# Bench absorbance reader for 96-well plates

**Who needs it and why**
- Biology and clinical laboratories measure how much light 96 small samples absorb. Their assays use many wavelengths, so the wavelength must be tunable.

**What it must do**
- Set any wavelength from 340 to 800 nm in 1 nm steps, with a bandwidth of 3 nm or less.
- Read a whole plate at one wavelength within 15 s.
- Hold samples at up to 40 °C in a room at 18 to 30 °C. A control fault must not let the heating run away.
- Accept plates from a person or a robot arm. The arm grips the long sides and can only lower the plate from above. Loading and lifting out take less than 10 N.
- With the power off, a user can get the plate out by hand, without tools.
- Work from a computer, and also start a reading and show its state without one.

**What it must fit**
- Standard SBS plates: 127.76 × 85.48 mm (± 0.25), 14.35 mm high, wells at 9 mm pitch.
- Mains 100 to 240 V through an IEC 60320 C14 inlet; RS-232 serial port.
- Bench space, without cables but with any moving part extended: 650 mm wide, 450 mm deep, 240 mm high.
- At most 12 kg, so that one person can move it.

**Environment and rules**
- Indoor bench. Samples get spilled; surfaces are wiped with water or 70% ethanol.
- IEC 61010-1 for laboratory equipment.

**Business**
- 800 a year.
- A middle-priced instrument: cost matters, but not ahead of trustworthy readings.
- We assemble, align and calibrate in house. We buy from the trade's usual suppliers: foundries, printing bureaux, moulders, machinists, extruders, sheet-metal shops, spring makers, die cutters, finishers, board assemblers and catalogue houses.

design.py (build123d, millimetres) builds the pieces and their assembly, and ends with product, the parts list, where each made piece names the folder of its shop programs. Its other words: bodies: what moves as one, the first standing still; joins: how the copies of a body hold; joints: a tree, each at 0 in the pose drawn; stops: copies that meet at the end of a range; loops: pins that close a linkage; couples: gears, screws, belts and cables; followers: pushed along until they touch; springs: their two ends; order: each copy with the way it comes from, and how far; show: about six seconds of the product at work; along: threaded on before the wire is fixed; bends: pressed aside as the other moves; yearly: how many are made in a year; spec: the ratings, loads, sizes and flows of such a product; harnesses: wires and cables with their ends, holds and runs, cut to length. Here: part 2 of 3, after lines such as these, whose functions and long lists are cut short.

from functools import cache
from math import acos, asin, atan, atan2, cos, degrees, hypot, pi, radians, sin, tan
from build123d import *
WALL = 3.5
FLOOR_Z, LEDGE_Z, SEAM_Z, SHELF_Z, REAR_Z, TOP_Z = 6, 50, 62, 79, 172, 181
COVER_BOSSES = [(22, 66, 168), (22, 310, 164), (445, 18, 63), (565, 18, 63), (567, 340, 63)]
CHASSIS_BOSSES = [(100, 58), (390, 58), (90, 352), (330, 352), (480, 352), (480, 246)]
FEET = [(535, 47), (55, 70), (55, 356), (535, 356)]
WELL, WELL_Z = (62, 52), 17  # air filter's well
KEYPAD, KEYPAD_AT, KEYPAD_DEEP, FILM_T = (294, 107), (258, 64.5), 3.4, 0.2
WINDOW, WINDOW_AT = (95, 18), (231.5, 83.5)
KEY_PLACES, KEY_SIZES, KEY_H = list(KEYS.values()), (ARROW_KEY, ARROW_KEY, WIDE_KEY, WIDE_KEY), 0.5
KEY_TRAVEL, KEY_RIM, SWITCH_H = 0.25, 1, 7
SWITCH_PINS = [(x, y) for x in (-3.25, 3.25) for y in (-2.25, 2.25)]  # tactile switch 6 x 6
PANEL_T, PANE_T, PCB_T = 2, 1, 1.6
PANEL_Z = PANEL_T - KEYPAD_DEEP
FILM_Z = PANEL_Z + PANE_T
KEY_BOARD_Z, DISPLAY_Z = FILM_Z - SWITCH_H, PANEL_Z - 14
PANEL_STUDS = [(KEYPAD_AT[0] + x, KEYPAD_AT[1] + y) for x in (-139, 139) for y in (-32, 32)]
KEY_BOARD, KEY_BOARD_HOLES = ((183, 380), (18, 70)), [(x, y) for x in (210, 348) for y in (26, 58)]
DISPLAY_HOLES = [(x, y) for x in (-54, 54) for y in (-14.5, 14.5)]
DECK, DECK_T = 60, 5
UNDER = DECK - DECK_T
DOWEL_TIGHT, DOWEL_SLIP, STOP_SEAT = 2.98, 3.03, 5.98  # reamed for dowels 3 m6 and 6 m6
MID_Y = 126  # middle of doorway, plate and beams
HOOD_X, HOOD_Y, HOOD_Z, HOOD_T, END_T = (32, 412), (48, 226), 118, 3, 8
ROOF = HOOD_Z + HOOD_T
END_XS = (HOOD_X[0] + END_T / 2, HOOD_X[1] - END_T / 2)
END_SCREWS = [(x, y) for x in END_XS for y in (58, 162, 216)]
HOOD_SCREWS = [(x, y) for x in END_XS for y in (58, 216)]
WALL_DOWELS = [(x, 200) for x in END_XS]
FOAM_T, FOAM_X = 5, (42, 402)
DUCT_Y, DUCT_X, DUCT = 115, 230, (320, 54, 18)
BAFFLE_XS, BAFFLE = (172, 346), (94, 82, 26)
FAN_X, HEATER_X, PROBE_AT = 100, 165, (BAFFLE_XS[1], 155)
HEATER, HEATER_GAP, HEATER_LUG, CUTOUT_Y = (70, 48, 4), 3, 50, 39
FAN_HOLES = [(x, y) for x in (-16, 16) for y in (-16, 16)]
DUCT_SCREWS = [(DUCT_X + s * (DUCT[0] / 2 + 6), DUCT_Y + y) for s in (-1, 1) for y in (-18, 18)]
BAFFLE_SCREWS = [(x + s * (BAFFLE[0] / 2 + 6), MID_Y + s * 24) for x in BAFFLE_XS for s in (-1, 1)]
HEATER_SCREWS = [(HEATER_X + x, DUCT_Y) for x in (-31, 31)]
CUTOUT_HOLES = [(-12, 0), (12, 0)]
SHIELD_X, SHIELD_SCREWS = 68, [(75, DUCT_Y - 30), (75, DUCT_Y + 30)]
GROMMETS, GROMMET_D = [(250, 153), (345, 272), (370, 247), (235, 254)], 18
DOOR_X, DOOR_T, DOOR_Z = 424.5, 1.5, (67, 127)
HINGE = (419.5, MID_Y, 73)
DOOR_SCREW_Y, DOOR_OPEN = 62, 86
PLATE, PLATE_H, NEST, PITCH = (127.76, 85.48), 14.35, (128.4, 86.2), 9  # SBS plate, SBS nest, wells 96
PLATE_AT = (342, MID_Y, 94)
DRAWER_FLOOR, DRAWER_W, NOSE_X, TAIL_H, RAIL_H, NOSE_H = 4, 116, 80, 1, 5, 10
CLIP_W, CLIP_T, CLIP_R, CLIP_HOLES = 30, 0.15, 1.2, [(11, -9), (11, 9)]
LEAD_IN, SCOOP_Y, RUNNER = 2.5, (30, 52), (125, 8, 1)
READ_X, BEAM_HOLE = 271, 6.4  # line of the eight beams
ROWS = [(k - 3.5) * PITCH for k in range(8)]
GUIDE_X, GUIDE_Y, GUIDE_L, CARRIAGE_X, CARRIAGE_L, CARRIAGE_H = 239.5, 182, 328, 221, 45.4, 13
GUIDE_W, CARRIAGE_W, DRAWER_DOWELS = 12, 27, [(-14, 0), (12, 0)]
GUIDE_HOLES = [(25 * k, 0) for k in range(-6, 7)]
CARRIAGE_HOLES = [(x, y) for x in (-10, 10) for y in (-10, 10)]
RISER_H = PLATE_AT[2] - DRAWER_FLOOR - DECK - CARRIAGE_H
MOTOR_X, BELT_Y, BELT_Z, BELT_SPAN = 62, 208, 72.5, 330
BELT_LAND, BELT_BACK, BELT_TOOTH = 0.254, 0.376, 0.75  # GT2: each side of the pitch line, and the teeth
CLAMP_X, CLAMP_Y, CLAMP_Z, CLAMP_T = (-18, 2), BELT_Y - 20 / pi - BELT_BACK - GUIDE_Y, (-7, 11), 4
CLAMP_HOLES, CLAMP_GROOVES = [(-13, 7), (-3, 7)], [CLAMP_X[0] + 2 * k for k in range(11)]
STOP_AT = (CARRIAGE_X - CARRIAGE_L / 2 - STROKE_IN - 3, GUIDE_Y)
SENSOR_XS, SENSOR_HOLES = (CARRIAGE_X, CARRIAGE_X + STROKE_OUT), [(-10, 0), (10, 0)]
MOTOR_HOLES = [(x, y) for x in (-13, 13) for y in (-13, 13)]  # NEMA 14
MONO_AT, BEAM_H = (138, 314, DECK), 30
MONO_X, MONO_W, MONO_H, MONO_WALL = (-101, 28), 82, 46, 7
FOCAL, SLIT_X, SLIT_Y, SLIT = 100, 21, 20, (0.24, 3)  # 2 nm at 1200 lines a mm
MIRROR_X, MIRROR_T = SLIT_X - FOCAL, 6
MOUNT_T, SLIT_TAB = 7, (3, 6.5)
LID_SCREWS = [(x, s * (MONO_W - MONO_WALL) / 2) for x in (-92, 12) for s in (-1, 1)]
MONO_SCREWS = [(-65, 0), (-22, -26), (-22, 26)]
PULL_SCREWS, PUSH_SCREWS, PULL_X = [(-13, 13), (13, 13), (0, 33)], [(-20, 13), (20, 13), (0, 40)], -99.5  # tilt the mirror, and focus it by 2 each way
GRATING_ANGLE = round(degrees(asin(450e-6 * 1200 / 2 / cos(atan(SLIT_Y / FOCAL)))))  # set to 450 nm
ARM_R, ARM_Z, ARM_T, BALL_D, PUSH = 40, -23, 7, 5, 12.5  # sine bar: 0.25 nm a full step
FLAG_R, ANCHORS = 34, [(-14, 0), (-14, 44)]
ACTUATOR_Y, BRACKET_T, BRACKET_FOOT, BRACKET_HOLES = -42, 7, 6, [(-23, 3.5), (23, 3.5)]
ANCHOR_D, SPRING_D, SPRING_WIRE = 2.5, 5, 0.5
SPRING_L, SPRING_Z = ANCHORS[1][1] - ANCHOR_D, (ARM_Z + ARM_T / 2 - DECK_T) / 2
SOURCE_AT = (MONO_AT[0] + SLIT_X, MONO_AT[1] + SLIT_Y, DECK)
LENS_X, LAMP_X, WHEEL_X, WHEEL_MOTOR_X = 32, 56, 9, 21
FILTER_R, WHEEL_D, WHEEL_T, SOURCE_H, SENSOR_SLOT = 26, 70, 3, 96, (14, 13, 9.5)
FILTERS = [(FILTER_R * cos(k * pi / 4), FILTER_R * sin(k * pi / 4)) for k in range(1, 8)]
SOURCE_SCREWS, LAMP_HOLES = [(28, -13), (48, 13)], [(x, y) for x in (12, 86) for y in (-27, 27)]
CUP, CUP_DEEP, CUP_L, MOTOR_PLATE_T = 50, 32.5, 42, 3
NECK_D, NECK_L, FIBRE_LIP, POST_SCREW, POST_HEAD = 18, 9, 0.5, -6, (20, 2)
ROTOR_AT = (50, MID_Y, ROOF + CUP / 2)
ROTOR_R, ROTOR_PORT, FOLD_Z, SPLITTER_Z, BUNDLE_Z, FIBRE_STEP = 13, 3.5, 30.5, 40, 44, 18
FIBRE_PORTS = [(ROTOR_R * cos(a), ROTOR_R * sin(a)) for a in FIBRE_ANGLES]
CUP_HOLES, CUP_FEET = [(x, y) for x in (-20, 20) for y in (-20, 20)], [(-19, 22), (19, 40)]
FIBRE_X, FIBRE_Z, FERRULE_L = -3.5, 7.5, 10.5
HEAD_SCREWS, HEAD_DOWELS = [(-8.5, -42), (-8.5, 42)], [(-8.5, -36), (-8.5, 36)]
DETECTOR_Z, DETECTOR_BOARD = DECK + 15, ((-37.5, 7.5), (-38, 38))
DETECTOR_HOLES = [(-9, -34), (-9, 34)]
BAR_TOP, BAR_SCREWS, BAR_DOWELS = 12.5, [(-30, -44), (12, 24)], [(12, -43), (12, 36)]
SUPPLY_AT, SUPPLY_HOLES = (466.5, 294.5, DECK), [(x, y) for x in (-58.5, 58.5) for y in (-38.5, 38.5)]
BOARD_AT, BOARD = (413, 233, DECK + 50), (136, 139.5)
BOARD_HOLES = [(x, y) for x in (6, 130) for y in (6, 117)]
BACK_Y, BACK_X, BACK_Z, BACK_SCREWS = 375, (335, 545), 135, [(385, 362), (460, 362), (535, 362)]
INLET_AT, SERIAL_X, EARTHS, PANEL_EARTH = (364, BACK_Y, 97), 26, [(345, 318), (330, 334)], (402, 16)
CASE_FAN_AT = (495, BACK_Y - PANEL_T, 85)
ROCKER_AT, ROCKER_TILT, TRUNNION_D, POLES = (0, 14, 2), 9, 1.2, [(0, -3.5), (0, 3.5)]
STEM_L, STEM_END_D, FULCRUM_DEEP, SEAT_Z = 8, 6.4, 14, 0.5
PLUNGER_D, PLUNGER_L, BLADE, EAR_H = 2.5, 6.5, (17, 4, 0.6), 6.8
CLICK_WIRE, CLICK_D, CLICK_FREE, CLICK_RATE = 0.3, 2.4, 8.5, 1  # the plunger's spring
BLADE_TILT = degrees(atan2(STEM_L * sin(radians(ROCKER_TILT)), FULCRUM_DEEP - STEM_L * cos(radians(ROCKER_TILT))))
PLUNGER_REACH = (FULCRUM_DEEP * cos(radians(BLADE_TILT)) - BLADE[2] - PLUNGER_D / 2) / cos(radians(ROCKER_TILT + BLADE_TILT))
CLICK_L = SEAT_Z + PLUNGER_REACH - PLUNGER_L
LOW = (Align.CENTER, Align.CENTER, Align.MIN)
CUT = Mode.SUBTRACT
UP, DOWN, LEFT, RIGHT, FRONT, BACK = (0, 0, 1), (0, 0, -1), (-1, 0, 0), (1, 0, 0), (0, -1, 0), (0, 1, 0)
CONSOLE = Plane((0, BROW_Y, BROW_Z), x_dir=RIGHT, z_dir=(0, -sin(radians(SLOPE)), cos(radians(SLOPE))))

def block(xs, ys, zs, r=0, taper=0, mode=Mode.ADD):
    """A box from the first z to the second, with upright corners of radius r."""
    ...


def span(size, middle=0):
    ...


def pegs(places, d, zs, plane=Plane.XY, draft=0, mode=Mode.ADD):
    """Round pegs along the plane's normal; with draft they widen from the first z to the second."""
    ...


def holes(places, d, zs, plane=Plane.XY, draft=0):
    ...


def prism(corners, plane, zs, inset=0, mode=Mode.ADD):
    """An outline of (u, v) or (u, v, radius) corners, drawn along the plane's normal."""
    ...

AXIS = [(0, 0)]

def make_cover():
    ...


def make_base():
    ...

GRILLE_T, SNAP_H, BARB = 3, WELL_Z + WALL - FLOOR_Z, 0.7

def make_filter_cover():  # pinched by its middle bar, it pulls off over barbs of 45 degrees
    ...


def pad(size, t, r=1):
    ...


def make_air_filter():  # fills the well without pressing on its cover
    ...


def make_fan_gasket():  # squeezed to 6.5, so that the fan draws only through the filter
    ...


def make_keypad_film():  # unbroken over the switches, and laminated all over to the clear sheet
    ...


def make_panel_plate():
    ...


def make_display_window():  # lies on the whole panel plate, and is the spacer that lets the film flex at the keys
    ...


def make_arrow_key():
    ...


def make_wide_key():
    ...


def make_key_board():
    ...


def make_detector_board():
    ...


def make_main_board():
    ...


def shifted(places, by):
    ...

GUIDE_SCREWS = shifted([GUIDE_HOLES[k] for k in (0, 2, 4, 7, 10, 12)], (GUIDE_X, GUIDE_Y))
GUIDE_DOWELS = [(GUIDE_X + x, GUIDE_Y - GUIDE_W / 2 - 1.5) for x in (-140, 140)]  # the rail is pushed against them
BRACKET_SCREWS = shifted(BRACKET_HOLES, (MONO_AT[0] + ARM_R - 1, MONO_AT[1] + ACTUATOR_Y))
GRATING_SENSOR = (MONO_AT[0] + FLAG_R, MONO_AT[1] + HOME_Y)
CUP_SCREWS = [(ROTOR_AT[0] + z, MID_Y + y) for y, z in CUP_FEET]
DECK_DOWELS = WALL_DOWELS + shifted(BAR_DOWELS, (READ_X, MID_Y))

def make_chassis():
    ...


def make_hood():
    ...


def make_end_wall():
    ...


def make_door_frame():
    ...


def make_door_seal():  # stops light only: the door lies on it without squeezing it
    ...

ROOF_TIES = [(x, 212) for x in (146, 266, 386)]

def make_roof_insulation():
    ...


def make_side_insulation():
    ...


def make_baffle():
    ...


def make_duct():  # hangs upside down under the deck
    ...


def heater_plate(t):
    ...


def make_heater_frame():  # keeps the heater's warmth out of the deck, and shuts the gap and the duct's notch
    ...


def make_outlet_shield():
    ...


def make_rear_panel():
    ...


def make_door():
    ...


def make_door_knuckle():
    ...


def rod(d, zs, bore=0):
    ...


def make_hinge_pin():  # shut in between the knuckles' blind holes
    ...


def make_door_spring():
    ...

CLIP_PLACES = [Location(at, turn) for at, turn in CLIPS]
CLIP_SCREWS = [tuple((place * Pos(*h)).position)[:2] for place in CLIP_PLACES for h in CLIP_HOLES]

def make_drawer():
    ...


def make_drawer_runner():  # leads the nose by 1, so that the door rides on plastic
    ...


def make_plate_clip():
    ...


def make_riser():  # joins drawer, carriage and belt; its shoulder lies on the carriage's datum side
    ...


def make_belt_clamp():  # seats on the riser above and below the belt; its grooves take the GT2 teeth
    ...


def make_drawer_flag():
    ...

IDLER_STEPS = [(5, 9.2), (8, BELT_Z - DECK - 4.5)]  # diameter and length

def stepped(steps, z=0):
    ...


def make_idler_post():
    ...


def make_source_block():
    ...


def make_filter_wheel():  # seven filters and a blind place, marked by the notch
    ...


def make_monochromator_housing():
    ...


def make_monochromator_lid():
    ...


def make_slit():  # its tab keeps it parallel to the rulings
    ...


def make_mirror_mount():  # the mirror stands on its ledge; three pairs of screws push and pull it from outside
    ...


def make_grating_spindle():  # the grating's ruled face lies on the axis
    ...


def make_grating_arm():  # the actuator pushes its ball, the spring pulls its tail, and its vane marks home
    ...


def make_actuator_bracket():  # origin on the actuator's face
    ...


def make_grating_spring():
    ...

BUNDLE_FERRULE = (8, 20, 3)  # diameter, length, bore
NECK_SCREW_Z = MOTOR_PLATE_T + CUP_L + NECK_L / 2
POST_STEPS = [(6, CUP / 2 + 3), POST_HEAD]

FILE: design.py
def make_bundle_ferrule():
    return rod(BUNDLE_FERRULE[0], (0, BUNDLE_FERRULE[1]), BUNDLE_FERRULE[2])


def make_distributor_cup():  # x points down to the hood; ferrules and lens each seat on a step
    start, floor, end = MOTOR_PLATE_T, MOTOR_PLATE_T + CUP_DEEP, MOTOR_PLATE_T + CUP_L
    with BuildPart() as cup:
        block(span(CUP), span(CUP), (start, end))
        pegs(AXIS, NECK_D, (end, end + NECK_L))
        holes(AXIS, 44, (start, floor))
        holes(FIBRE_PORTS, 1.8, (start, end))
        holes(FIBRE_PORTS, 2.55, (floor + FIBRE_LIP, end))
        holes(AXIS, 5, (start, end))
        holes(AXIS, 8.1, (BUNDLE_Z, end + NECK_L))
        holes([(0, NECK_SCREW_Z)], 3, (-NECK_D, 0), Plane.YZ)
        holes([(0, SPLITTER_Z)], 4.8, span(CUP), Plane.XZ)
        holes([(0, SPLITTER_Z)], 6.1, (-4, CUP / 2), Plane.XZ)
        holes([(0, SPLITTER_Z)], 6.1, (-CUP / 2, -11.7), Plane.XZ)
        holes([(POST_SCREW, SPLITTER_Z)], 3, (CUP / 2 - 9, CUP / 2), Plane.XZ)
        holes(CUP_HOLES, 3, (start, start + 9))
        holes(CUP_FEET, 3, (CUP / 2 - 8, CUP / 2), Plane.YZ)
    return cup.part


def make_motor_plate():
    with BuildPart() as plate:
        block(span(CUP - 1), span(CUP - 1), (0, MOTOR_PLATE_T), 2)
        holes(AXIS, 22.2, (0, MOTOR_PLATE_T))
        holes(MOTOR_HOLES + CUP_HOLES, 3.4, (0, MOTOR_PLATE_T))
    return plate.part


def make_rotor():  # two faces at 45 degrees take the mirrors, the cross bore the lens; set on a 6 mm gauge from the motor plate
    back, front = FOLD_Z - 4.5, FOLD_Z + 4.5
    with BuildPart() as rotor:
        prism([(-9, 9), (ROTOR_R - 4.5, 9), (ROTOR_R - 4.5, back), (ROTOR_R + 4, front - 0.5), (ROTOR_R + 4, front), (-4, front),
               (-4, front - 0.5), (4.5, back, 1.6), (4.5, 22, 1.6), (-9, 22)], Plane.XZ, span(10))
        holes(AXIS, 5, (9, 22))
        holes([(0, FOLD_Z)], 4.5, (-5, 20), Plane.YZ)
        holes([(0, FOLD_Z)], 6.9, (7.5, 20), Plane.YZ)
        holes([(0, 0), (ROTOR_R, 0)], ROTOR_PORT, (FOLD_Z, front))  # light comes in on the axis and leaves toward the fibres
        holes([(0, 16)], 3, (-9, 0), Plane.YZ)
    return rotor.part


def make_splitter_post():  # its slanted end carries the sapphire window; the head sets its depth, the screw its turn
    with BuildPart() as post:
        stepped(POST_STEPS, -3)
        split(bisect_by=Plane((0, 0, 0), z_dir=(-1, 0, 1)))
        holes(AXIS, 3.2, span(8), Plane.YZ)
        holes([(0, -POST_SCREW)], 3.2, (CUP / 2, CUP))
    return post.part


def make_read_head():  # pitch 9: fibres come in from the left up to a step, the mirror lies on the slope
    with BuildPart() as head:
        prism([(-13, 0), (5, 0), (5, FIBRE_Z - 5), (-4.5, FIBRE_Z + 4.5), (-13, FIBRE_Z + 4.5)], Plane.XZ, span(92))
        holes([(0, y) for y in ROWS], 6.9, (0, 2.8))
        holes([(0, y) for y in ROWS], 3.2, (0, 12))  # the aperture: the beam is 4.6 wide under the drawer
        holes([(y, FIBRE_Z) for y in ROWS], 2.55, (-13, FIBRE_X), Plane.YZ)
        holes([(y, FIBRE_Z) for y in ROWS], 2, (FIBRE_X, 0), Plane.YZ)
        holes(HEAD_SCREWS, 3, (0, 12))
        holes(HEAD_DOWELS, DOWEL_SLIP, (0, 12))
    return head.part


def make_lens_bar():  # pitch 9; it shuts the board in against spills, down to the deck
    (x0, x1), (y0, y1) = DETECTOR_BOARD
    room, foot = ((x0 - 0.5, x1 + 0.5), (y0 - 0.5, y1 + 0.5)), DECK - DETECTOR_Z
    with BuildPart() as bar:
        block((x0 - 3.5, x1 + 8.5), (y0 - 10, y1 + 3), (foot, BAR_TOP), 2)
        block(*room, (foot, PCB_T), 3.5, mode=CUT)
        for xs in ((-34, -13), (-5, 5)):  # room for the board's parts
            block(xs, span(72), (PCB_T, PCB_T + 3), 3.2, mode=CUT)
        holes([(0, y) for y in ROWS], 6.9, (BAR_TOP - 2.5, BAR_TOP))
        holes([(0, y) for y in ROWS], 6.2, (0, BAR_TOP))
        holes(DETECTOR_HOLES, 3, (PCB_T, PCB_T + 8))
        holes(BAR_SCREWS, 3, (foot, foot + 10))
        holes(BAR_DOWELS, DOWEL_SLIP, (foot, foot + 6))
    return bar.part


# Bought parts

HEADS = {"ISO4762 M3": (5.5, 3, 2.5), "ISO7380 M3": (5.7, 1.65, 2), "ISO7045 M4": (8, 3.1, 0), "TAPPING 3.9": (7.4, 3.2, 0)}


@cache
def screw(name):
    kind, long = name.rsplit("x", 1)
    across, high, socket = HEADS[kind]
    with BuildPart() as part:
        pegs(AXIS, across, (0, high))
        fillet(part.edges().sort_by(Axis.Z)[-1], 0.3 if "4762" in kind else 1.3)
        pegs(AXIS, float(kind.split()[1].lstrip("M")), (-float(long), 0))
        with BuildSketch(Plane.XY.offset(high)):
            if socket:
                RegularPolygon(socket / 2, 6, major_radius=False)
            else:
                Rectangle(4.2, 1)
                Rectangle(1, 4.2)
        extrude(amount=-0.55 * high, mode=CUT)
    return part.part


def hexagon(flats, high, stud=0, d=3, deep=0):
    """A nut, a standoff or a probe: a hexagon with a thread in its top and a stud under it."""
    with BuildPart() as part:
        with BuildSketch():
            RegularPolygon(flats / 2, 6, major_radius=False)
        extrude(amount=high)
        if deep:
            holes(AXIS, d, (high - deep, high))
        if stud:
            pegs(AXIS, d, (-stud, 0))
    return part.part


def sleeve(steps, z, bore):
    with BuildPart() as part:
        stepped(steps, z)
        holes(AXIS, bore, (z, z + sum(long for _, long in steps)))
    return part.part


def make_foot():
    with BuildPart() as foot:
        pegs(AXIS, 18, (-FLOOR_Z, 0), draft=9)
        holes(AXIS, 4.3, (-FLOOR_Z, 0))
        holes(AXIS, 9, (-FLOOR_Z, -2))
    return foot.part


def make_motor():
    with BuildPart() as motor:
        block(span(35), span(35), (-34, 0))
        chamfer(motor.edges().filter_by(Axis.Z), 4)
        pegs(AXIS, 22, (0, 2))
        holes(AXIS, 5.1, (-6, 2))
        holes(MOTOR_HOLES, 3, (-4, 0))
    return motor.part


def make_motor_shaft():
    with BuildPart() as shaft:
        pegs(AXIS, 5, (-5.8, 22))
        block(span(5), (2, 3), (7, 22), mode=CUT)
    return shaft.part


def make_actuator():
    with BuildPart() as actuator:
        add(make_motor())
        pegs(AXIS, 15, (2, 24))
        holes(AXIS, 6.1, (-30, 24))
    return actuator.part


def pulley(teeth, hub, flange, bore):  # GT2
    with BuildPart() as part:
        add(sleeve([hub, (flange, 1), (2 * (teeth / pi - BELT_LAND), 7), (flange, 1)], 0, bore))
        holes([(0, hub[1] / 2)], 3, (0, -hub[0]), Plane.XZ)
    return part.part


def belt(teeth, centres):
    with BuildPart() as part:
        with BuildSketch(), Locations((centres / 2, 0)):
            SlotCenterToCenter(centres, 2 * (teeth / pi + BELT_BACK))
            SlotCenterToCenter(centres, 2 * (teeth / pi - BELT_LAND), mode=CUT)
        extrude(amount=3, both=True)
    return part.part


def make_guide_rail():
    with BuildPart() as rail:
        block(span(GUIDE_L), span(GUIDE_W), (0, 8))
        for s in (-1, 1):
            block(span(GUIDE_L), (s * 5, s * 6), (4.5, 6.5), mode=CUT)
        holes(GUIDE_HOLES, 3.5, (0, 8))
        holes(GUIDE_HOLES, 6, (3.5, 8))
    return rail.part


def make_carriage():
    with BuildPart() as carriage:
        block(span(CARRIAGE_L), span(CARRIAGE_W), (3, CARRIAGE_H))
        block(span(CARRIAGE_L), span(12.1), (3, 8.05), mode=CUT)
        for s in (-1, 1):
            block(span(CARRIAGE_L), (s * 5.05, s * 7), (4.55, 6.45))
        holes(CARRIAGE_HOLES, 3, (CARRIAGE_H - 3.5, CARRIAGE_H))
    return carriage.part


def make_sensor():
    with BuildPart() as sensor:
        block(span(26), span(7), (0, 3), 3)
        block(span(13.5), span(7), (3, 12))
        block(span(5), span(7), (3, 12), mode=CUT)
        holes(SENSOR_HOLES, 3.2, (0, 3))
    return sensor.part


def make_fan():
    with BuildPart() as fan:
        block(span(40), span(40), (0, 10), 3)
        holes(AXIS, 37.4, (0, 10))
        holes(FAN_HOLES, 3.5, (0, 10))
        block(span(38), span(3), (0, 2))
        pegs(AXIS, 21, (0, 2))
        pegs(AXIS, 3, (2, 8))
    return fan.part


def make_fan_rotor():
    with BuildPart() as rotor:
        pegs(AXIS, 21, (2.5, 9.5))
        holes(AXIS, 3.1, (2.5, 8.1))
        with Locations((0, 0, 6)), PolarLocations(13.5, 7):
            Box(8.4, 9, 0.8, rotation=(35, 0, 0))
    return rotor.part


def make_heater():  # its lug carries the cut-out, outside the duct
    t = HEATER[2]
    with BuildPart() as heater:
        heater_plate(t)
        block(span(32), (-HEATER_LUG, 0), (0, t), 2)
        with Locations((0, 0, t)), GridLocations(0, 2.6, 1, 19):
            Box(54, 0.8, 9, align=LOW)
        holes(shifted(CUTOUT_HOLES, (0, -CUTOUT_Y)), 3, (0, t))
    return heater.part


def make_thermistor():  # its tip stands in the air under the plate
    with BuildPart() as probe:
        add(hexagon(7, 6, 7, 4))
        pegs(AXIS, 2, (-23, -7))
    return probe.part


def make_spring_anchor():
    with BuildPart() as anchor:
        add(hexagon(5.5, 3, 5))
        stepped([(ANCHOR_D, 7.5), (3.5, 1)], 3)
    return anchor.part


def make_thermostat():
    with BuildPart() as thermostat:
        block(span(32), span(9), (0, 1), 4)
        stepped([(17, 4.5), (15, 6.5)])
        for y in (-5, 5):
            block(span(6.3), span(0.8, y), (11, 20))
        holes(CUTOUT_HOLES, 3.4, (0, 1))
    return thermostat.part


def make_lamp():  # the arc burns 8 behind the window
    with BuildPart() as lamp:
        block((0, 98), span(62), (0, 3), 2)
        block((0, 98), span(44), (3, BEAM_H + 18))
        holes([(0, BEAM_H)], 20, (0, 3), Plane.YZ)
        holes(LAMP_HOLES, 3.4, (0, 3))
    return lamp.part


def lens(d, rim, crowns):
    with BuildPart() as part:
        with BuildSketch(Plane.XZ):
            with BuildLine():
                for z, crown in ((0, -crowns[0]), (rim, crowns[1])):
                    if crown:
                        TangentArc((0, z + crown), (d / 2, z), tangent=(1, 0))
                    else:
                        Line((0, z), (d / 2, z))
                Line((d / 2, 0), (d / 2, rim))
                Line((0, -crowns[0]), (0, rim + crowns[1]))
            make_face()
        revolve(axis=Axis.Z)
    return part.part


def make_concave_mirror():
    with BuildPart() as mirror:
        block(span(25), span(60), (-MIRROR_T, 4))
        with Locations((0, 0, 2 * FOCAL)):
            Sphere(2 * FOCAL, rotation=(90, 0, 0), mode=CUT)
    return mirror.part


def make_display():
    with BuildPart() as display:
        block(span(116), span(37), (-PCB_T, 0))
        block(span(100), span(26), (0, 8))
        block((-50, -8), (-4, 15), (-8, -PCB_T))
        holes(DISPLAY_HOLES, 3.4, (-PCB_T, 0))
    return display.part


TERMINALS = {name: -40.75 + 9.5 * k for k, name in enumerate(("L", "N", "PE", "V-", "V-2", "V+", "V+2"))}


def make_power_supply():
    with BuildPart() as supply:
        block((-79.5, 62.5), span(97), (0, 30))
        block(span(159), span(97), (0, 1.5))
        block((62.5, 77.5), span(68, -12.25), (0, 17))
        with Locations((70, -12.25, 17)), GridLocations(0, 9.5, 1, 8):
            Box(15, 1.5, 8, align=LOW)
        with Locations((-8.5, 0, 30)), GridLocations(12, 44, 10, 2):
            Box(4, 36, 4, mode=CUT)
        holes(SUPPLY_HOLES, 3, (0, 3.5))
    return supply.part


INLET_TABS = {"L": (-4, 17.5), "N": (-4, 10.5), "PE": (0, -11.5)}  # the two tabs of a pole lie along its blade
INLET_LINKS = {"L": [(-7, -15.5), (4, 17.5)], "N": [(7, -15.5), (4, 10.5)]}  # from fuse and neutral pin to the switch


def make_mains_inlet():  # C14 with fuse drawer and two-pole switch; fuse 5 x 20, T4 A
    _, switch_y, axis_z = ROCKER_AT
    edge = axis_z - FULCRUM_DEEP
    floor, fall, end = edge - 3, tan(radians(BLADE_TILT)), BLADE[0] / 2
    with BuildPart() as inlet:
        block(span(31), span(51.5), (0, 3), 2)
        block(span(27.1), span(47.1), (-24, 0), 2.3)
        prism([(-12.3, -21.8), (12.3, -21.8), (12.3, -10.2), (7.3, -5.2), (-7.3, -5.2), (-12.3, -10.2)], Plane.XY, (-13.5, 3), mode=CUT)
        for x, y, tip in ((-7, -15.5, -1), (7, -15.5, -1), (0, -11.5, 1.5)):
            block(span(2, x), span(4, y), (-13.5, tip))
        for x, y in [*INLET_TABS.values(), *INLET_LINKS["L"], *INLET_LINKS["N"]]:
            block(span(0.8, x), span(4.8, y), (-32, -24))
        block(span(19.2), span(13, switch_y), (floor, 3), mode=CUT)
        holes([(0, axis_z)], TRUNNION_D + 0.1, span(15.2, -switch_y), Plane.XZ)
        for _, y in shifted(POLES, (0, switch_y)):
            prism([(-1, floor), (1, floor), (0, edge)], Plane.XZ, span(BLADE[1], -y))  # knife edge, between two moulded horns
            pegs([(0, side) for side in span(BLADE[1], y)], 1, (floor, edge + 1))
            for near, far in ((end - 1, end + 0.5), (1 - end, -0.5 - end)):  # the blade's rest, and the fixed contact
                prism([(near, floor), (far, floor), (far, edge - abs(far) * fall), (near, edge - abs(near) * fall)], Plane.XZ, span(BLADE[1], -y))
        block(span(23), span(7, 0.3), (3, 3.5))
        for s in (-1, 1):
            prism([(s * 13, -PANEL_T), (s * 14.4, -PANEL_T), (s * 13, -9)], Plane.XZ, span(8))
    return inlet.part


def make_rocker():
    with BuildPart() as rocker:
        prism([(-8.8, 3.2), (0, 1.8), (8.8, 3.2), (8.2, -3), (-8.2, -3)], Plane.XZ, span(12.8))
        pegs(AXIS, TRUNNION_D, span(15), Plane.XZ)
        block(span(4), span(11), (-STEM_L, -3))
        pegs([(0, -STEM_L)], STEM_END_D, span(11), Plane.XZ)
        holes(POLES, PLUNGER_D + 0.1, (-FULCRUM_DEEP, SEAT_Z))
    return rocker.part


def make_rocker_spring():
    return rod(CLICK_D, (0, CLICK_L), CLICK_D - 2 * CLICK_WIRE)


def make_plunger():
    with BuildPart() as plunger:
        pegs(AXIS, PLUNGER_D, (0, PLUNGER_L))
        Sphere(PLUNGER_D / 2)
    return plunger.part


def make_contact_blade():  # a see-saw, whose ears straddle the rocker's stem
    with BuildPart() as blade:
        block(span(BLADE[0]), span(BLADE[1]), (0, BLADE[2]))
        for x in span(STEM_END_D + 0.1 + BLADE[2]):
            block(span(BLADE[2], x), span(BLADE[1]), (BLADE[2], EAR_H))
        holes([(0, side) for side in span(BLADE[1])], 1.3, (0, BLADE[2]))
    return blade.part


def make_key_switch():
    leg = [(-0.55, 1), (-0.55, 1.3), (0.15, 1.3), (0.15, 0), (0.25, -1), (0.15, -2), (0.1, -3.5), (-0.1, -3.5), (-0.15, -2), (-0.05, -1), (-0.15, 0), (-0.15, 1)]
    with BuildPart() as switch:
        block(span(6), span(6), (0, 3.1))
        block(span(5.7), span(5.7), (3.1, 3.5))
        pegs([(x, y) for x in span(4.56) for y in span(4.56)], 0.84, (3.5, 3.7))
        holes(AXIS, 3.7, (2.2, 3.5))
        for x, y in SWITCH_PINS:
            prism([(x + (u if x > 0 else -u), z) for u, z in leg], Plane.XZ, span(0.7, y))
    return switch.part


def make_switch_button():
    with BuildPart() as button:
        pegs(AXIS, 3.5, (2.7, SWITCH_H))
        chamfer(button.edges().sort_by(Axis.Z)[-1], 0.15)
    return button.part


def make_tie_mount():
    with BuildPart() as mount:
        block(span(12.5), span(12.5), (0, 1), 1)
        block(span(8), span(5), (1, 4))
        block(span(4), span(5), (1, 2.8), mode=CUT)
    return mount.part


def make_microplate():  # SBS plate, wells 96
    with BuildPart() as plate:
        block(span(PLATE[0]), span(PLATE[1]), (0, 2.41), 3.2)
        block(span(123.8), span(81.5), (2.41, PLATE_H), 2)
        block(span(121), span(79), (0, 2), 1, mode=CUT)
        holes([((k - 5.5) * PITCH, y) for k in range(12) for y in ROWS], 6.6, (3.5, PLATE_H))
    return plate.part


# Places

def facing(at, way):
    return Plane(at, z_dir=way).location


def spots(frame, places, z, way=UP):
    return [frame * facing((x, y, z), way) for x, y in places]


WORLD, FLIP, ALONG_X = Location(), Rot(180, 0, 0), Rot(0, 90, 0)
ON_CONSOLE, ON_DECK, AT_HINGE, IN_DRAWER = CONSOLE.location, Pos(0, 0, DECK), Pos(HINGE), Pos(PLATE_AT)
AT_MONO, AT_SOURCE, AT_ROTOR = Pos(MONO_AT), Pos(SOURCE_AT), Pos(ROTOR_AT) * ALONG_X
AT_GRATING = AT_MONO * Rot(0, 0, -GRATING_ANGLE)
AT_WHEEL = AT_SOURCE * Pos(WHEEL_X, 0, BEAM_H + FILTER_R) * ALONG_X
AT_RISER, AT_HEAD, AT_DETECTOR = Pos(CARRIAGE_X, GUIDE_Y, DECK + CARRIAGE_H), Pos(READ_X, MID_Y, ROOF), Pos(READ_X, MID_Y, DETECTOR_Z)
AT_FAN, AT_IDLER = Pos(FAN_X, DUCT_Y, UNDER - DUCT[2]) * FLIP, Pos(MOTOR_X + BELT_SPAN, BELT_Y, DECK)
AT_INLET, AT_SUPPLY = Plane(INLET_AT, x_dir=LEFT, z_dir=BACK).location, Pos(SUPPLY_AT) * Rot(0, 0, 180)
AT_ROCKER = AT_INLET * Pos(ROCKER_AT) * Rot(0, ROCKER_TILT, 0)
AT_BLADES = AT_INLET * Pos(ROCKER_AT) * Pos(0, 0, -FULCRUM_DEEP) * Rot(0, -BLADE_TILT, 0)
AT_SPLITTER = Plane((ROTOR_AT[0] + SPLITTER_Z, *ROTOR_AT[1:]), x_dir=RIGHT, z_dir=BACK).location
AT_DRIVE_PULLEY = Pos(MOTOR_X, BELT_Y, BELT_Z - 11.5)
AT_ARM = AT_MONO * Pos(0, 0, ARM_Z)
AT_BRACKET = AT_ARM * Pos(ARM_R - 1, ACTUATOR_Y)
AT_ACTUATOR, AT_SPRING = AT_BRACKET * Rot(-90, 0, 0), AT_MONO * facing((ANCHORS[0][0], ANCHOR_D / 2, SPRING_Z), BACK)
AT_HEATER, AT_CLAMP = Pos(HEATER_X, DUCT_Y, UNDER - HEATER_GAP) * FLIP, AT_RISER * Pos(0, CLAMP_Y) * Rot(90, 0, 0)
AT_CUTOUT, AT_CASE_FAN = AT_HEATER * Pos(0, -CUTOUT_Y, HEATER[2]), Pos(CASE_FAN_AT) * Pos(0, -10) * Rot(-90, 0, 0)
MOTORS = [Pos(MOTOR_X, BELT_Y, UNDER), AT_SOURCE * Pos(WHEEL_MOTOR_X, 0, BEAM_H + FILTER_R) * Rot(0, -90, 0), AT_ROTOR * Rot(0, 0, 90)]
SENSORS = [*[Pos(x, GUIDE_Y, ROOF + 3) * Rot(0, 0, 90) * FLIP for x in SENSOR_XS],
           AT_SOURCE * Pos(WHEEL_X + WHEEL_T / 2, 0, SOURCE_H + 3) * FLIP, Pos(*GRATING_SENSOR, UNDER) * FLIP]
BUNDLE_ENDS = [AT_MONO * Pos(SLIT_X + 0.3, -SLIT_Y, BEAM_H) * ALONG_X, AT_ROTOR * Pos(0, 0, BUNDLE_Z)]
FIBRE_ENDS = (spots(AT_ROTOR, FIBRE_PORTS, MOTOR_PLATE_T + CUP_DEEP + FIBRE_LIP) + [AT_HEAD * facing((FIBRE_X, y, FIBRE_Z), LEFT) for y in ROWS])
TIES = [*[Pos(x, y, ROOF) for x, y in ROOF_TIES], Pos(280, 254, DECK), *[Pos(x, y, UNDER) * FLIP for x, y in ((285, 272), (215, 208), (140, 208))],
        Location((310, 201, UNDER), 37) * FLIP, AT_SOURCE * Pos(LAMP_X + 55, -12, BEAM_H + 18), *[Pos(x, 165, TOP_Z - WALL) * FLIP for x in (370, 310)],
        Location((275, 226, UNDER), 135) * FLIP]

EARTH_FACES = [*spots(WORLD, EARTHS, DECK), facing((PANEL_EARTH[0], BACK_Y - PANEL_T, DECK + PANEL_EARTH[1]), FRONT)]
DOWELS = (spots(WORLD, DECK_DOWELS, UNDER) + spots(WORLD, GUIDE_DOWELS, UNDER - 0.5) + spots(AT_RISER, DRAWER_DOWELS, RISER_H - 4.5)
          + spots(WORLD, WALL_DOWELS, HOOD_Z - 5) + spots(AT_HEAD, HEAD_DOWELS, -HOOD_T))
IDLER_H = sum(long for _, long in IDLER_STEPS)

# Set screws and the screws of drawer, clips, clamp, door, idler, fans and motors get thread locker
SCREWS = {
    "Foot screw": ("TAPPING 3.9x13", spots(WORLD, FEET, FLOOR_Z - 2, DOWN)),
    "Cover screw": ("ISO7045 M4x10", [facing((x, y, z - WALL), DOWN) for x, y, z in COVER_BOSSES]),
    "Chassis screw": ("ISO7045 M4x8", spots(WORLD, CHASSIS_BOSSES, UNDER - WALL, DOWN)),
    "Earth stud": ("ISO7045 M4x12", [face * facing((0, 0, -t), DOWN) for face, t in zip(EARTH_FACES, (DECK_T, DECK_T, PANEL_T))]),
    "Key board screw": ("ISO4762 M3x6", spots(ON_CONSOLE, KEY_BOARD_HOLES, KEY_BOARD_Z - PCB_T, DOWN)),
    "Display screw": ("ISO4762 M3x6", spots(ON_CONSOLE, shifted(DISPLAY_HOLES, WINDOW_AT), DISPLAY_Z - PCB_T, DOWN)),
    "Bulkhead screw": ("ISO4762 M3x12", spots(WORLD, END_SCREWS, UNDER, DOWN)),
    "Hood screw": ("ISO4762 M3x10", spots(WORLD, HOOD_SCREWS, ROOF)),
    "Duct screw": ("ISO4762 M3x5", spots(WORLD, DUCT_SCREWS, UNDER - 1, DOWN)),
    "Baffle screw": ("ISO4762 M3x6", spots(ON_DECK, BAFFLE_SCREWS + SHIELD_SCREWS, 1)),
    "Heater screw": ("ISO4762 M3x12", spots(WORLD, HEATER_SCREWS, UNDER - HEATER_GAP - HEATER[2], DOWN)),
    "Thermostat screw": ("ISO4762 M3x5", spots(AT_CUTOUT, CUTOUT_HOLES, 1)),
    "Fan screw": ("ISO7380 M3x14", spots(AT_FAN, FAN_HOLES, 10)),
    "Case fan screw": ("ISO7380 M3x16", spots(AT_CASE_FAN, FAN_HOLES, 10 + PANEL_T)),
    "Door screw": ("ISO7380 M3x8", [facing((DOOR_X + DOOR_T, MID_Y + s * DOOR_SCREW_Y, HINGE[2]), RIGHT) for s in (-1, 1)]),
    "Rail screw": ("ISO4762 M3x8", spots(ON_DECK, GUIDE_SCREWS, 3.5)),
    "Drawer screw": ("ISO4762 M3x25", [AT_RISER * Pos(x, y, RISER_H + DRAWER_FLOOR + TAIL_H) for x, y in CARRIAGE_HOLES]),
    "Clip screw": ("ISO7380 M3x6", spots(IN_DRAWER, CLIP_SCREWS, NOSE_H + CLIP_T)),
    "Clamp screw": ("ISO7380 M3x10", spots(AT_CLAMP, CLAMP_HOLES, -CLAMP_T, DOWN)),
    "Idler screw": ("ISO4762 M3x22", [AT_IDLER * Pos(0, 0, IDLER_H + 0.5)]),
    "Motor screw": ("ISO7380 M3x8", [p for m in MOTORS[:2] for p in spots(m, MOTOR_HOLES, DECK_T)]),
    "Rotor motor screw": ("ISO7380 M3x6", spots(AT_ROTOR, MOTOR_HOLES, MOTOR_PLATE_T)),
    "Motor plate screw": ("ISO4762 M3x8", spots(AT_ROTOR, CUP_HOLES, 0, DOWN)),
    "Roof screw": ("ISO7380 M3x8", spots(WORLD, CUP_SCREWS + shifted(HEAD_SCREWS, (READ_X, MID_Y)), HOOD_Z, DOWN)),
    "Sensor screw": ("ISO4762 M3x6", [p for s in SENSORS[:3] for p in spots(s, SENSOR_HOLES, 0, DOWN)] + spots(SENSORS[3], SENSOR_HOLES, 3)),
    "Housing screw": ("ISO4762 M3x10", spots(AT_MONO, MONO_SCREWS, 5)),
    "Mount screw": ("ISO4762 M3x12", [AT_MONO * facing((PULL_X, y, z), LEFT) for y, z in PULL_SCREWS]),
    "Lid screw": ("ISO7380 M3x8", spots(AT_MONO, LID_SCREWS, MONO_H + 2)),
    "Actuator screw": ("ISO7380 M3x10", spots(AT_ACTUATOR, MOTOR_HOLES, BRACKET_T)),
    "Bracket screw": ("ISO4762 M3x10", spots(WORLD, BRACKET_SCREWS, UNDER - BRACKET_FOOT, DOWN)),
    "Post screw": ("ISO7380 M3x8", [AT_SPLITTER * FLIP * Pos(0, -POST_SCREW, CUP / 2 + POST_HEAD[1])]),
    "Source screw": ("ISO4762 M3x12", spots(AT_SOURCE, SOURCE_SCREWS, -DECK_T, DOWN)),
    "Lamp screw": ("ISO4762 M3x8", spots(AT_SOURCE * Pos(LAMP_X, 0), LAMP_HOLES, 3)),
    "Bar screw": ("ISO4762 M3x12", spots(AT_DETECTOR, BAR_SCREWS, UNDER - DETECTOR_Z, DOWN)),
    "Board screw": ("ISO4762 M3x6", spots(Pos(BOARD_AT), BOARD_HOLES, PCB_T) + spots(AT_DETECTOR, DETECTOR_HOLES, 0, DOWN)),
    "Supply screw": ("ISO4762 M3x8", spots(Pos(SUPPLY_AT), SUPPLY_HOLES, -DECK_T - 1, DOWN)),  # may enter 2 at most
    "Rear panel screw": ("ISO4762 M3x8", spots(ON_DECK, BACK_SCREWS, PANEL_T)),
}


def screws(name):
    size, places = SCREWS[name]
    return [place * screw(size) for place in places]


def copies(piece, places):
    return [place * piece for place in places]


if __name__ == "__main__":
    channel_lens = lens(6.8, 1, (1, 1))
    assembly = Compound(children=[
        WORLD * make_base(),  # Base-1
        WORLD * make_cover(),  # Cover-1
        *copies(make_foot(), spots(WORLD, FEET, FLOOR_Z)),  # Foot
        *copies(rod(5, (-8, 0), 4), [facing(at, DOWN) for at in COVER_BOSSES]),  # Insert
        Pos(FAN_X, DUCT_Y, FLOOR_Z) * make_filter_cover(),  # Filter cover-1
        Pos(FAN_X, DUCT_Y, FLOOR_Z + GRILLE_T) * make_air_filter(),  # Air filter-1
        Pos(FAN_X, DUCT_Y, WELL_Z + WALL) * make_fan_gasket(),  # Fan gasket-1
        ON_CONSOLE * Pos(0, 0, PANEL_Z) * make_panel_plate(),  # Panel plate-1
        ON_CONSOLE * Pos(0, 0, FILM_Z) * make_keypad_film(),  # Keypad film-1
        ON_CONSOLE * Pos(0, 0, PANEL_Z) * make_display_window(),  # Display window-1
        ON_CONSOLE * Pos(*WINDOW_AT, DISPLAY_Z) * make_display(),  # Display-1
        ON_CONSOLE * Pos(0, 0, KEY_BOARD_Z - PCB_T) * make_key_board(),  # Key board-1
        *copies(make_arrow_key(), [ON_CONSOLE * Pos(*at, FILM_Z + FILM_T) for at in KEY_PLACES[:2]]),  # Arrow key
        *copies(make_wide_key(), [ON_CONSOLE * Pos(*at, FILM_Z + FILM_T) for at in KEY_PLACES[2:]]),  # Wide key
        *copies(make_key_switch(), spots(ON_CONSOLE, KEY_PLACES, KEY_BOARD_Z)),  # Key switch
        *copies(make_switch_button(), spots(ON_CONSOLE, KEY_PLACES, KEY_BOARD_Z)),  # Switch button
        *copies(rod(3, (0, 10)), spots(ON_CONSOLE, PANEL_STUDS, PANEL_Z, DOWN)),  # Panel stud
        *copies(rod(7, (0, 0.5), 3.2), spots(ON_CONSOLE, PANEL_STUDS, -KEYPAD_DEEP - WALL, DOWN) + [AT_IDLER * Pos(0, 0, IDLER_H)]),  # Washer
        *copies(hexagon(5.5, 2.4, deep=2.4), spots(ON_CONSOLE, PANEL_STUDS, -KEYPAD_DEEP - WALL - 0.5, DOWN)),  # Panel nut
        *copies(rod(4.2, (0, PANEL_Z - KEY_BOARD_Z), 3), spots(ON_CONSOLE, KEY_BOARD_HOLES, PANEL_Z, DOWN)),  # Key standoff
        *copies(rod(4.2, (0, PANEL_Z - DISPLAY_Z), 3), spots(ON_CONSOLE, shifted(DISPLAY_HOLES, WINDOW_AT), PANEL_Z, DOWN)),  # Display standoff
        ON_DECK * make_chassis(),  # Chassis-1
        ON_DECK * make_hood(),  # Hood-1
        Pos(END_XS[0], 0, DECK) * make_end_wall(),  # End wall-1
        Pos(END_XS[1], 0, DECK) * make_door_frame(),  # Door frame-1
        Pos(DOOR_X - 1, 0, DECK) * make_door_seal(),  # Door seal-1
        Pos(0, 0, ROOF) * make_roof_insulation(),  # Roof insulation-1
        *copies(make_side_insulation(), [Pos(sum(FOAM_X) / 2, y, (DECK + ROOF) / 2) * Rot(90, 0, 0) for y in (HOOD_Y[0] - HOOD_T, HOOD_Y[1] + HOOD_T + FOAM_T)]),  # Side insulation
        *copies(make_baffle(), [Pos(x, MID_Y, DECK) for x in BAFFLE_XS]),  # Baffle
        Pos(DUCT_X, DUCT_Y, UNDER) * FLIP * make_duct(),  # Duct-1
        Pos(SHIELD_X, DUCT_Y, DECK) * make_outlet_shield(),  # Outlet shield-1
        *copies(make_fan(), [AT_FAN, AT_CASE_FAN]),  # Fan
        *copies(make_fan_rotor(), [AT_FAN, AT_CASE_FAN]),  # Fan rotor
        *copies(hexagon(5.5, 2.4, deep=2.4), spots(AT_CASE_FAN, FAN_HOLES, 0, DOWN)),  # Fan nut
        *copies(sleeve([(4.2, 0.9), (6.3, 1.5)], -0.9, 3), spots(AT_FAN, FAN_HOLES, -1, DOWN)),  # Clinch nut
        AT_HEATER * Pos(0, 0, -HEATER_GAP) * make_heater_frame(),  # Heater frame-1
        AT_HEATER * make_heater(),  # Heater-1
        AT_CUTOUT * make_thermostat(),  # Thermostat-1
        Pos(*PROBE_AT, UNDER) * FLIP * make_thermistor(),  # Thermistor-1
        AT_HINGE * make_door(),  # Door-1
        *copies(make_door_knuckle(), [AT_HINGE, AT_HINGE * FLIP]),  # Door knuckle
        facing(HINGE, BACK) * make_hinge_pin(),  # Hinge pin-1
        AT_HINGE * make_door_spring(),  # Door spring-1
        IN_DRAWER * make_drawer(),  # Drawer-1
        *copies(make_drawer_runner(), [IN_DRAWER * Pos(NOSE_X + 1 - RUNNER[0] / 2, y, -DRAWER_FLOOR) * FLIP for y in span(DRAWER_W - 12)]),  # Drawer runner
        *copies(make_plate_clip(), [IN_DRAWER * place for place in CLIP_PLACES]),  # Plate clip
        IN_DRAWER * make_microplate(),  # Microplate-1
        Pos(GUIDE_X, GUIDE_Y, DECK) * make_guide_rail(),  # Guide rail-1
        Pos(CARRIAGE_X, GUIDE_Y, DECK) * make_carriage(),  # Carriage-1
        AT_RISER * make_riser(),  # Riser-1
        AT_CLAMP * make_belt_clamp(),  # Belt clamp-1
        Pos(CARRIAGE_X, GUIDE_Y, PLATE_AT[2]) * make_drawer_flag(),  # Drawer flag-1
        Pos(*STOP_AT, UNDER) * rod(6, (0, 16)),  # Drawer stop-1
        *copies(rod(3, (0, 8)), DOWELS),  # Dowel
        *copies(make_motor(), MOTORS),  # Motor
        *copies(make_motor_shaft(), MOTORS),  # Motor shaft
        AT_DRIVE_PULLEY * pulley(20, (16, 7), 16, 5),  # Drive pulley-1
        Pos(MOTOR_X, BELT_Y, BELT_Z) * belt(20, BELT_SPAN),  # Drawer belt-1
        AT_IDLER * Pos(0, 0, IDLER_H) * FLIP * make_idler_post(),  # Idler post-1
        AT_IDLER * Pos(0, 0, IDLER_STEPS[1][1]) * sleeve([(18, 1), (2 * (20 / pi - BELT_LAND), 7), (18, 1)], 0, 5.05),  # Idler-1
        *copies(make_sensor(), SENSORS),  # Home sensor
        AT_SOURCE * make_source_block(),  # Source block-1
        AT_SOURCE * Pos(LAMP_X, 0) * make_lamp(),  # Flash lamp-1
        AT_SOURCE * facing((LENS_X + 2, 0, BEAM_H), LEFT) * lens(12.7, 1.8, (0, 3.6)),  # Source lens-1
        AT_WHEEL * make_filter_wheel(),  # Filter wheel-1
        *copies(rod(12.5, (0, 2)), spots(AT_WHEEL, FILTERS, 1)),  # Order filter
        AT_MONO * make_monochromator_housing(),  # Monochromator housing-1
        AT_MONO * Pos(0, 0, MONO_H) * make_monochromator_lid(),  # Monochromator lid-1
        *copies(make_slit(), [AT_MONO * Pos(SLIT_X, y, BEAM_H) * ALONG_X for y in (SLIT_Y, -SLIT_Y)]),  # Slit
        AT_MONO * Pos(MIRROR_X - MIRROR_T, 0) * make_mirror_mount(),  # Mirror mount-1
        *copies(rod(3, (-8, 0)), [AT_MONO * facing((MIRROR_X - MIRROR_T - MOUNT_T - 8, y, z), LEFT) for y, z in PUSH_SCREWS]),  # Push screw
        AT_MONO * Pos(MIRROR_X, 0, BEAM_H) * ALONG_X * make_concave_mirror(),  # Concave mirror-1
        AT_GRATING * make_grating_spindle(),  # Grating spindle-1
        AT_GRATING * Pos(0, 0, BEAM_H) * ALONG_X * pad((25, 30), 6, 0),  # Grating-1
        *copies(rod(16, (0, 5), 10.7), [AT_MONO * Pos(0, 0, z) for z in (2, 7)]),  # Bearing outer ring
        *copies(rod(10.6, (0, 5), 8), [AT_MONO * Pos(0, 0, z) for z in (2, 7)]),  # Bearing inner ring
        AT_ARM * make_grating_arm(),  # Grating arm-1
        AT_ARM * Pos(ARM_R, 0) * Sphere(BALL_D / 2),  # Arm ball-1
        AT_BRACKET * make_actuator_bracket(),  # Actuator bracket-1
        AT_ACTUATOR * make_actuator(),  # Actuator-1
        AT_ACTUATOR * rod(6, (PUSH - 30, -ACTUATOR_Y - BALL_D / 2)),  # Actuator rod-1
        AT_SPRING * make_grating_spring(),  # Grating spring-1
        *copies(make_spring_anchor(), [AT_ARM * Pos(*ANCHORS[0], ARM_T / 2), AT_MONO * Pos(*ANCHORS[1], -DECK_T) * FLIP]),  # Spring anchor
        *copies(rod(3, (-4, 0)), [AT_DRIVE_PULLEY * facing((0, 6, 3.5), BACK), AT_ARM * facing((0, 7.5, 0), BACK), AT_WHEEL * facing((0, 6, -4), BACK),
                                  AT_ROTOR * facing((-6, 0, 16), LEFT), AT_ROTOR * facing((-8, 0, NECK_SCREW_Z), LEFT)]),  # Set screw
        *copies(make_bundle_ferrule(), BUNDLE_ENDS),  # Bundle ferrule
        AT_ROTOR * make_distributor_cup(),  # Distributor cup-1
        AT_ROTOR * make_motor_plate(),  # Motor plate-1
        AT_ROTOR * make_rotor(),  # Rotor-1
        *copies(pad((10, 10), 1, 0), [AT_ROTOR * Pos(x, 0, FOLD_Z) * Rot(0, turn, 0) for x, turn in ((0, -135), (ROTOR_R, 135))]),  # Rotor mirror
        AT_ROTOR * facing((8.1, 0, FOLD_Z), RIGHT) * channel_lens,  # Rotor lens-1
        AT_SPLITTER * FLIP * make_splitter_post(),  # Splitter post-1
        AT_SPLITTER * Rot(0, 45, 0) * rod(5.5, (0, 0.5)),  # Beam splitter-1
        AT_SPLITTER * Pos(0, 0, 12) * lens(6, 1, (0.8, 0.8)),  # Reference lens-1
        AT_SPLITTER * Pos(0, 0, CUP / 2 - 5) * rod(6, (0, 7)),
        *copies(rod(2.5, (0, FERRULE_L)), FIBRE_ENDS),  # Fibre ferrule
        AT_HEAD * make_read_head(),  # Read head-1
        AT_HEAD * Pos(0, 0, FIBRE_Z) * Rot(0, 45, 0) * pad((12, 76), 2, 0),  # Fold mirror-1
        *copies(channel_lens, spots(AT_HEAD, [(0, y) for y in ROWS], 1)),  # Upper lens
        AT_DETECTOR * make_detector_board(),  # Detector board-1
        AT_DETECTOR * make_lens_bar(),  # Lens bar-1
        *copies(channel_lens, spots(AT_DETECTOR, [(0, y) for y in ROWS], BAR_TOP - 2.3)),  # Lower lens
        AT_DETECTOR * Pos(0, 0, BAR_TOP) * pad((12, 76), 1, 0),  # Lens window-1
        AT_SUPPLY * make_power_supply(),  # Power supply-1
        *copies(rod(5.6, (0, 1), 3.1), spots(Pos(SUPPLY_AT), SUPPLY_HOLES, -DECK_T, DOWN)),  # Spring washer
        Pos(BOARD_AT) * make_main_board(),  # Main board-1
        *copies(hexagon(5.5, 50, 5, deep=6), spots(Pos(BOARD_AT), BOARD_HOLES, -50)),  # Board standoff
        Pos(0, BACK_Y, DECK) * make_rear_panel(),  # Rear panel-1
        AT_INLET * make_mains_inlet(),  # Mains inlet-1
        AT_ROCKER * make_rocker(),  # Rocker-1
        *copies(make_rocker_spring(), spots(AT_ROCKER, POLES, SEAT_Z, DOWN)),  # Rocker spring
        *copies(make_plunger(), spots(AT_ROCKER, POLES, -PLUNGER_REACH)),  # Plunger
        *copies(make_contact_blade(), spots(AT_BLADES, POLES, 0)),  # Contact blade
        *copies(rod(8, (0, 0.8), 4.3), EARTH_FACES),  # Lock washer
        *copies(hexagon(7, 3.2, d=4, deep=3.2), [face * Pos(0, 0, 0.8) for face in EARTH_FACES]),  # Earth nut
        *copies(sleeve([(GROMMET_D + 2.5, 2), (GROMMET_D, DECK_T), (GROMMET_D + 2.5, 2)], -2, 12), spots(WORLD, GROMMETS, UNDER)),  # Grommet
        *copies(make_tie_mount(), TIES),  # Tie mount
        *screws("Foot screw"),  # Foot screw
        *screws("Cover screw"),  # Cover screw
        *screws("Chassis screw"),  # Chassis screw
        *screws("Earth stud"),  # Earth stud
        *screws("Key board screw"),  # Key board screw
        *screws("Display screw"),  # Display screw
        *screws("Bulkhead screw"),  # Bulkhead screw
        *screws("Hood screw"),  # Hood screw
        *screws("Duct screw"),  # Duct screw
        *screws("Baffle screw"),  # Baffle screw
        *screws("Heater screw"),  # Heater screw
        *screws("Thermostat screw"),  # Thermostat screw
        *screws("Fan screw"),  # Fan screw
        *screws("Door screw"),  # Door screw
        *screws("Rail screw"),  # Rail screw
        *screws("Drawer screw"),  # Drawer screw
        *screws("Clip screw"),  # Clip screw
        *screws("Clamp screw"),  # Clamp screw
        *screws("Idler screw"),  # Idler screw
        *screws("Motor screw"),  # Motor screw
        *screws("Rotor motor screw"),  # Rotor motor screw
        *screws("Motor plate screw"),  # Motor plate screw
        *screws("Roof screw"),  # Roof screw
        *screws("Sensor screw"),  # Sensor screw
        *screws("Housing screw"),  # Housing screw
        *screws("Mount screw"),  # Mount screw
        *screws("Lid screw"),  # Lid screw
        *screws("Actuator screw"),  # Actuator screw
        *screws("Bracket screw"),  # Bracket screw
        *screws("Post screw"),  # Post screw
        *screws("Case fan screw"),  # Case fan screw
        *screws("Source screw"),  # Source screw
        *screws("Lamp screw"),  # Lamp screw
        *screws("Bar screw"),  # Bar screw
        *screws("Board screw"),  # Board screw
        *screws("Supply screw"),  # Supply screw
        *screws("Rear panel screw"),  # Rear panel screw
    ])


# The product

def many(name, count=None, first=1):
    return [f"{name}-{k}" for k in range(first, first + (count or len(SCREWS[name][1])))]


def at(place, *point):
    return [round(v, 3) for v in (place * Pos(*point)).position]


def put(names, way=UP, travel=130):
    return {"put": [names] if isinstance(names, str) else names, "from": list(way), "travel": travel}


def drive(names, way=UP):
    return put(many(names) if isinstance(names, str) and names in SCREWS else names, way, 40)


def group(name, first, *steps):
    return {"group": name, "steps": [{"put": [first]}, *steps]}


def bought(name, material, finish, grams, **more):
    return {"bought": name, "material": material, "finish": finish, "grams": grams, **more}


def tapped(places, zs, d=3, male=False):
    return [{"male": male, "d": d, "pitch": {3: 0.5, 4: 0.7}[d], "from": [x, y, zs[0]], "to": [x, y, zs[1]]} for x, y in places]


BEIGE, BLACK = "#bdbaa2 plastic", "#161616 anodised"
MADE = [
    ("ABS V0", BEIGE, "Cover, Base, Filter cover"),
    ("rubber PU", "#e6d596 plastic", "Arrow key, Wide key"),
    ("phenolic laminate", "brown plastic", "Heater frame"),
    ("PET", "black plastic", "Drawer runner"),
    ("PET", "#1c3a2e plastic", "Keypad film"),
    ("PET", "clear", "Display window"),
    ("foam", "dark grey foam", "Air filter, Fan gasket, Roof insulation, Side insulation"),
    ("felt", "black felt", "Door seal"),
    ("FR4", "green plastic", "Main board, Detector board, Key board"),
    ("aluminium 5052-H32", "aluminium", "Panel plate, Rear panel, Duct"),
    ("aluminium 5052-H32", BLACK, "Chassis, Hood, Baffle, Outlet shield, Door, Drawer flag, Monochromator lid, Motor plate"),
    ("aluminium 6061-T6", BLACK, "End wall, Door frame, Door knuckle, Drawer, Riser, Source block, Filter wheel, Mirror mount, Grating spindle, "
                                 "Distributor cup, Rotor, Splitter post, Read head, Lens bar, Belt clamp, Grating arm, Actuator bracket"),
    ("aluminium A356", "black paint", "Monochromator housing"),
    ("stainless steel 303", "stainless steel", "Hinge pin, Idler post"),
    ("stainless steel 304", "stainless steel", "Slit, Grating spring"),
    ("stainless spring steel 301", "stainless steel", "Plate clip, Door spring"),
]
PIECES = {name: {"folder": name.lower().replace(" ", "_"), "material": material, "finish": finish}
          for material, finish, names in MADE for name in names.split(", ")}
for springy in ("Plate clip", "Door spring", "Keypad film"):
    PIECES[springy]["flexible"] = True

STEPPER, GUIDE = "hybrid stepper motor NEMA 14, 34 long, 1.8 deg, 0.8 A, 0.18 N m", f"profile rail and carriage miniature 12, long, {GUIDE_L} long, 3.72 kN"
FAN, TACT = "axial fan 40 x 40 x 10, 24 V, 11 m3/h", "tactile switch 6 x 6 x 7, through-hole, 2.6 N"
ACTUATOR = "captive stepper linear actuator NEMA 14, stroke 25, 0.006 mm a step, 0.8 A, 100 N"
INLET = f"IEC appliance inlet with switch and fuse, C14, 10 A, snap-in, 2 mm, plunger springs of free length {CLICK_FREE} and {CLICK_RATE} N/mm"
CHANNEL_LENS = bought("singlet lens 6.8 mm, biconvex, f 6.8 mm, fused silica", "glass", "clear", 0.2)
PIECES |= {name: {"bought": size} for name, (size, _) in SCREWS.items()} | {
    "Door screw": {"bought": SCREWS["Door screw"][0], "finish": "stainless steel"},
    "Insert": {"bought": "INSERT M4x8"}, "Panel stud": {"bought": "STUD M3x10"}, "Panel nut": {"bought": "ISO4032 M3"},
    "Washer": {"bought": "ISO7089 M3"}, "Earth nut": {"bought": "ISO4032 M4"}, "Clinch nut": {"bought": "CLINCH M3"},
    "Key standoff": {"bought": "STANDOFF M3x6"}, "Display standoff": {"bought": "STANDOFF M3x14"}, "Set screw": {"bought": "ISO4026 M3x4"},
    "Drawer stop": {"bought": "ISO2338 6x16"}, "Dowel": {"bought": "ISO2338 3x8"}, "Push screw": {"bought": "ISO4026 M3x8"},
    "Arm ball": {"bought": f"BALL {BALL_D}"}, "Fan nut": {"bought": "ISO4032 M3"},
    "Bearing outer ring": {"bought": "BEARING 688"}, "Bearing inner ring": {"bought": "BEARING 688"},
    "Board standoff": bought("brass standoff M3 x 50 with a 5 mm stud", "brass", "brass", 11, threads=tapped(AXIS, (0, -5), male=True) + tapped(AXIS, (50, 44))),
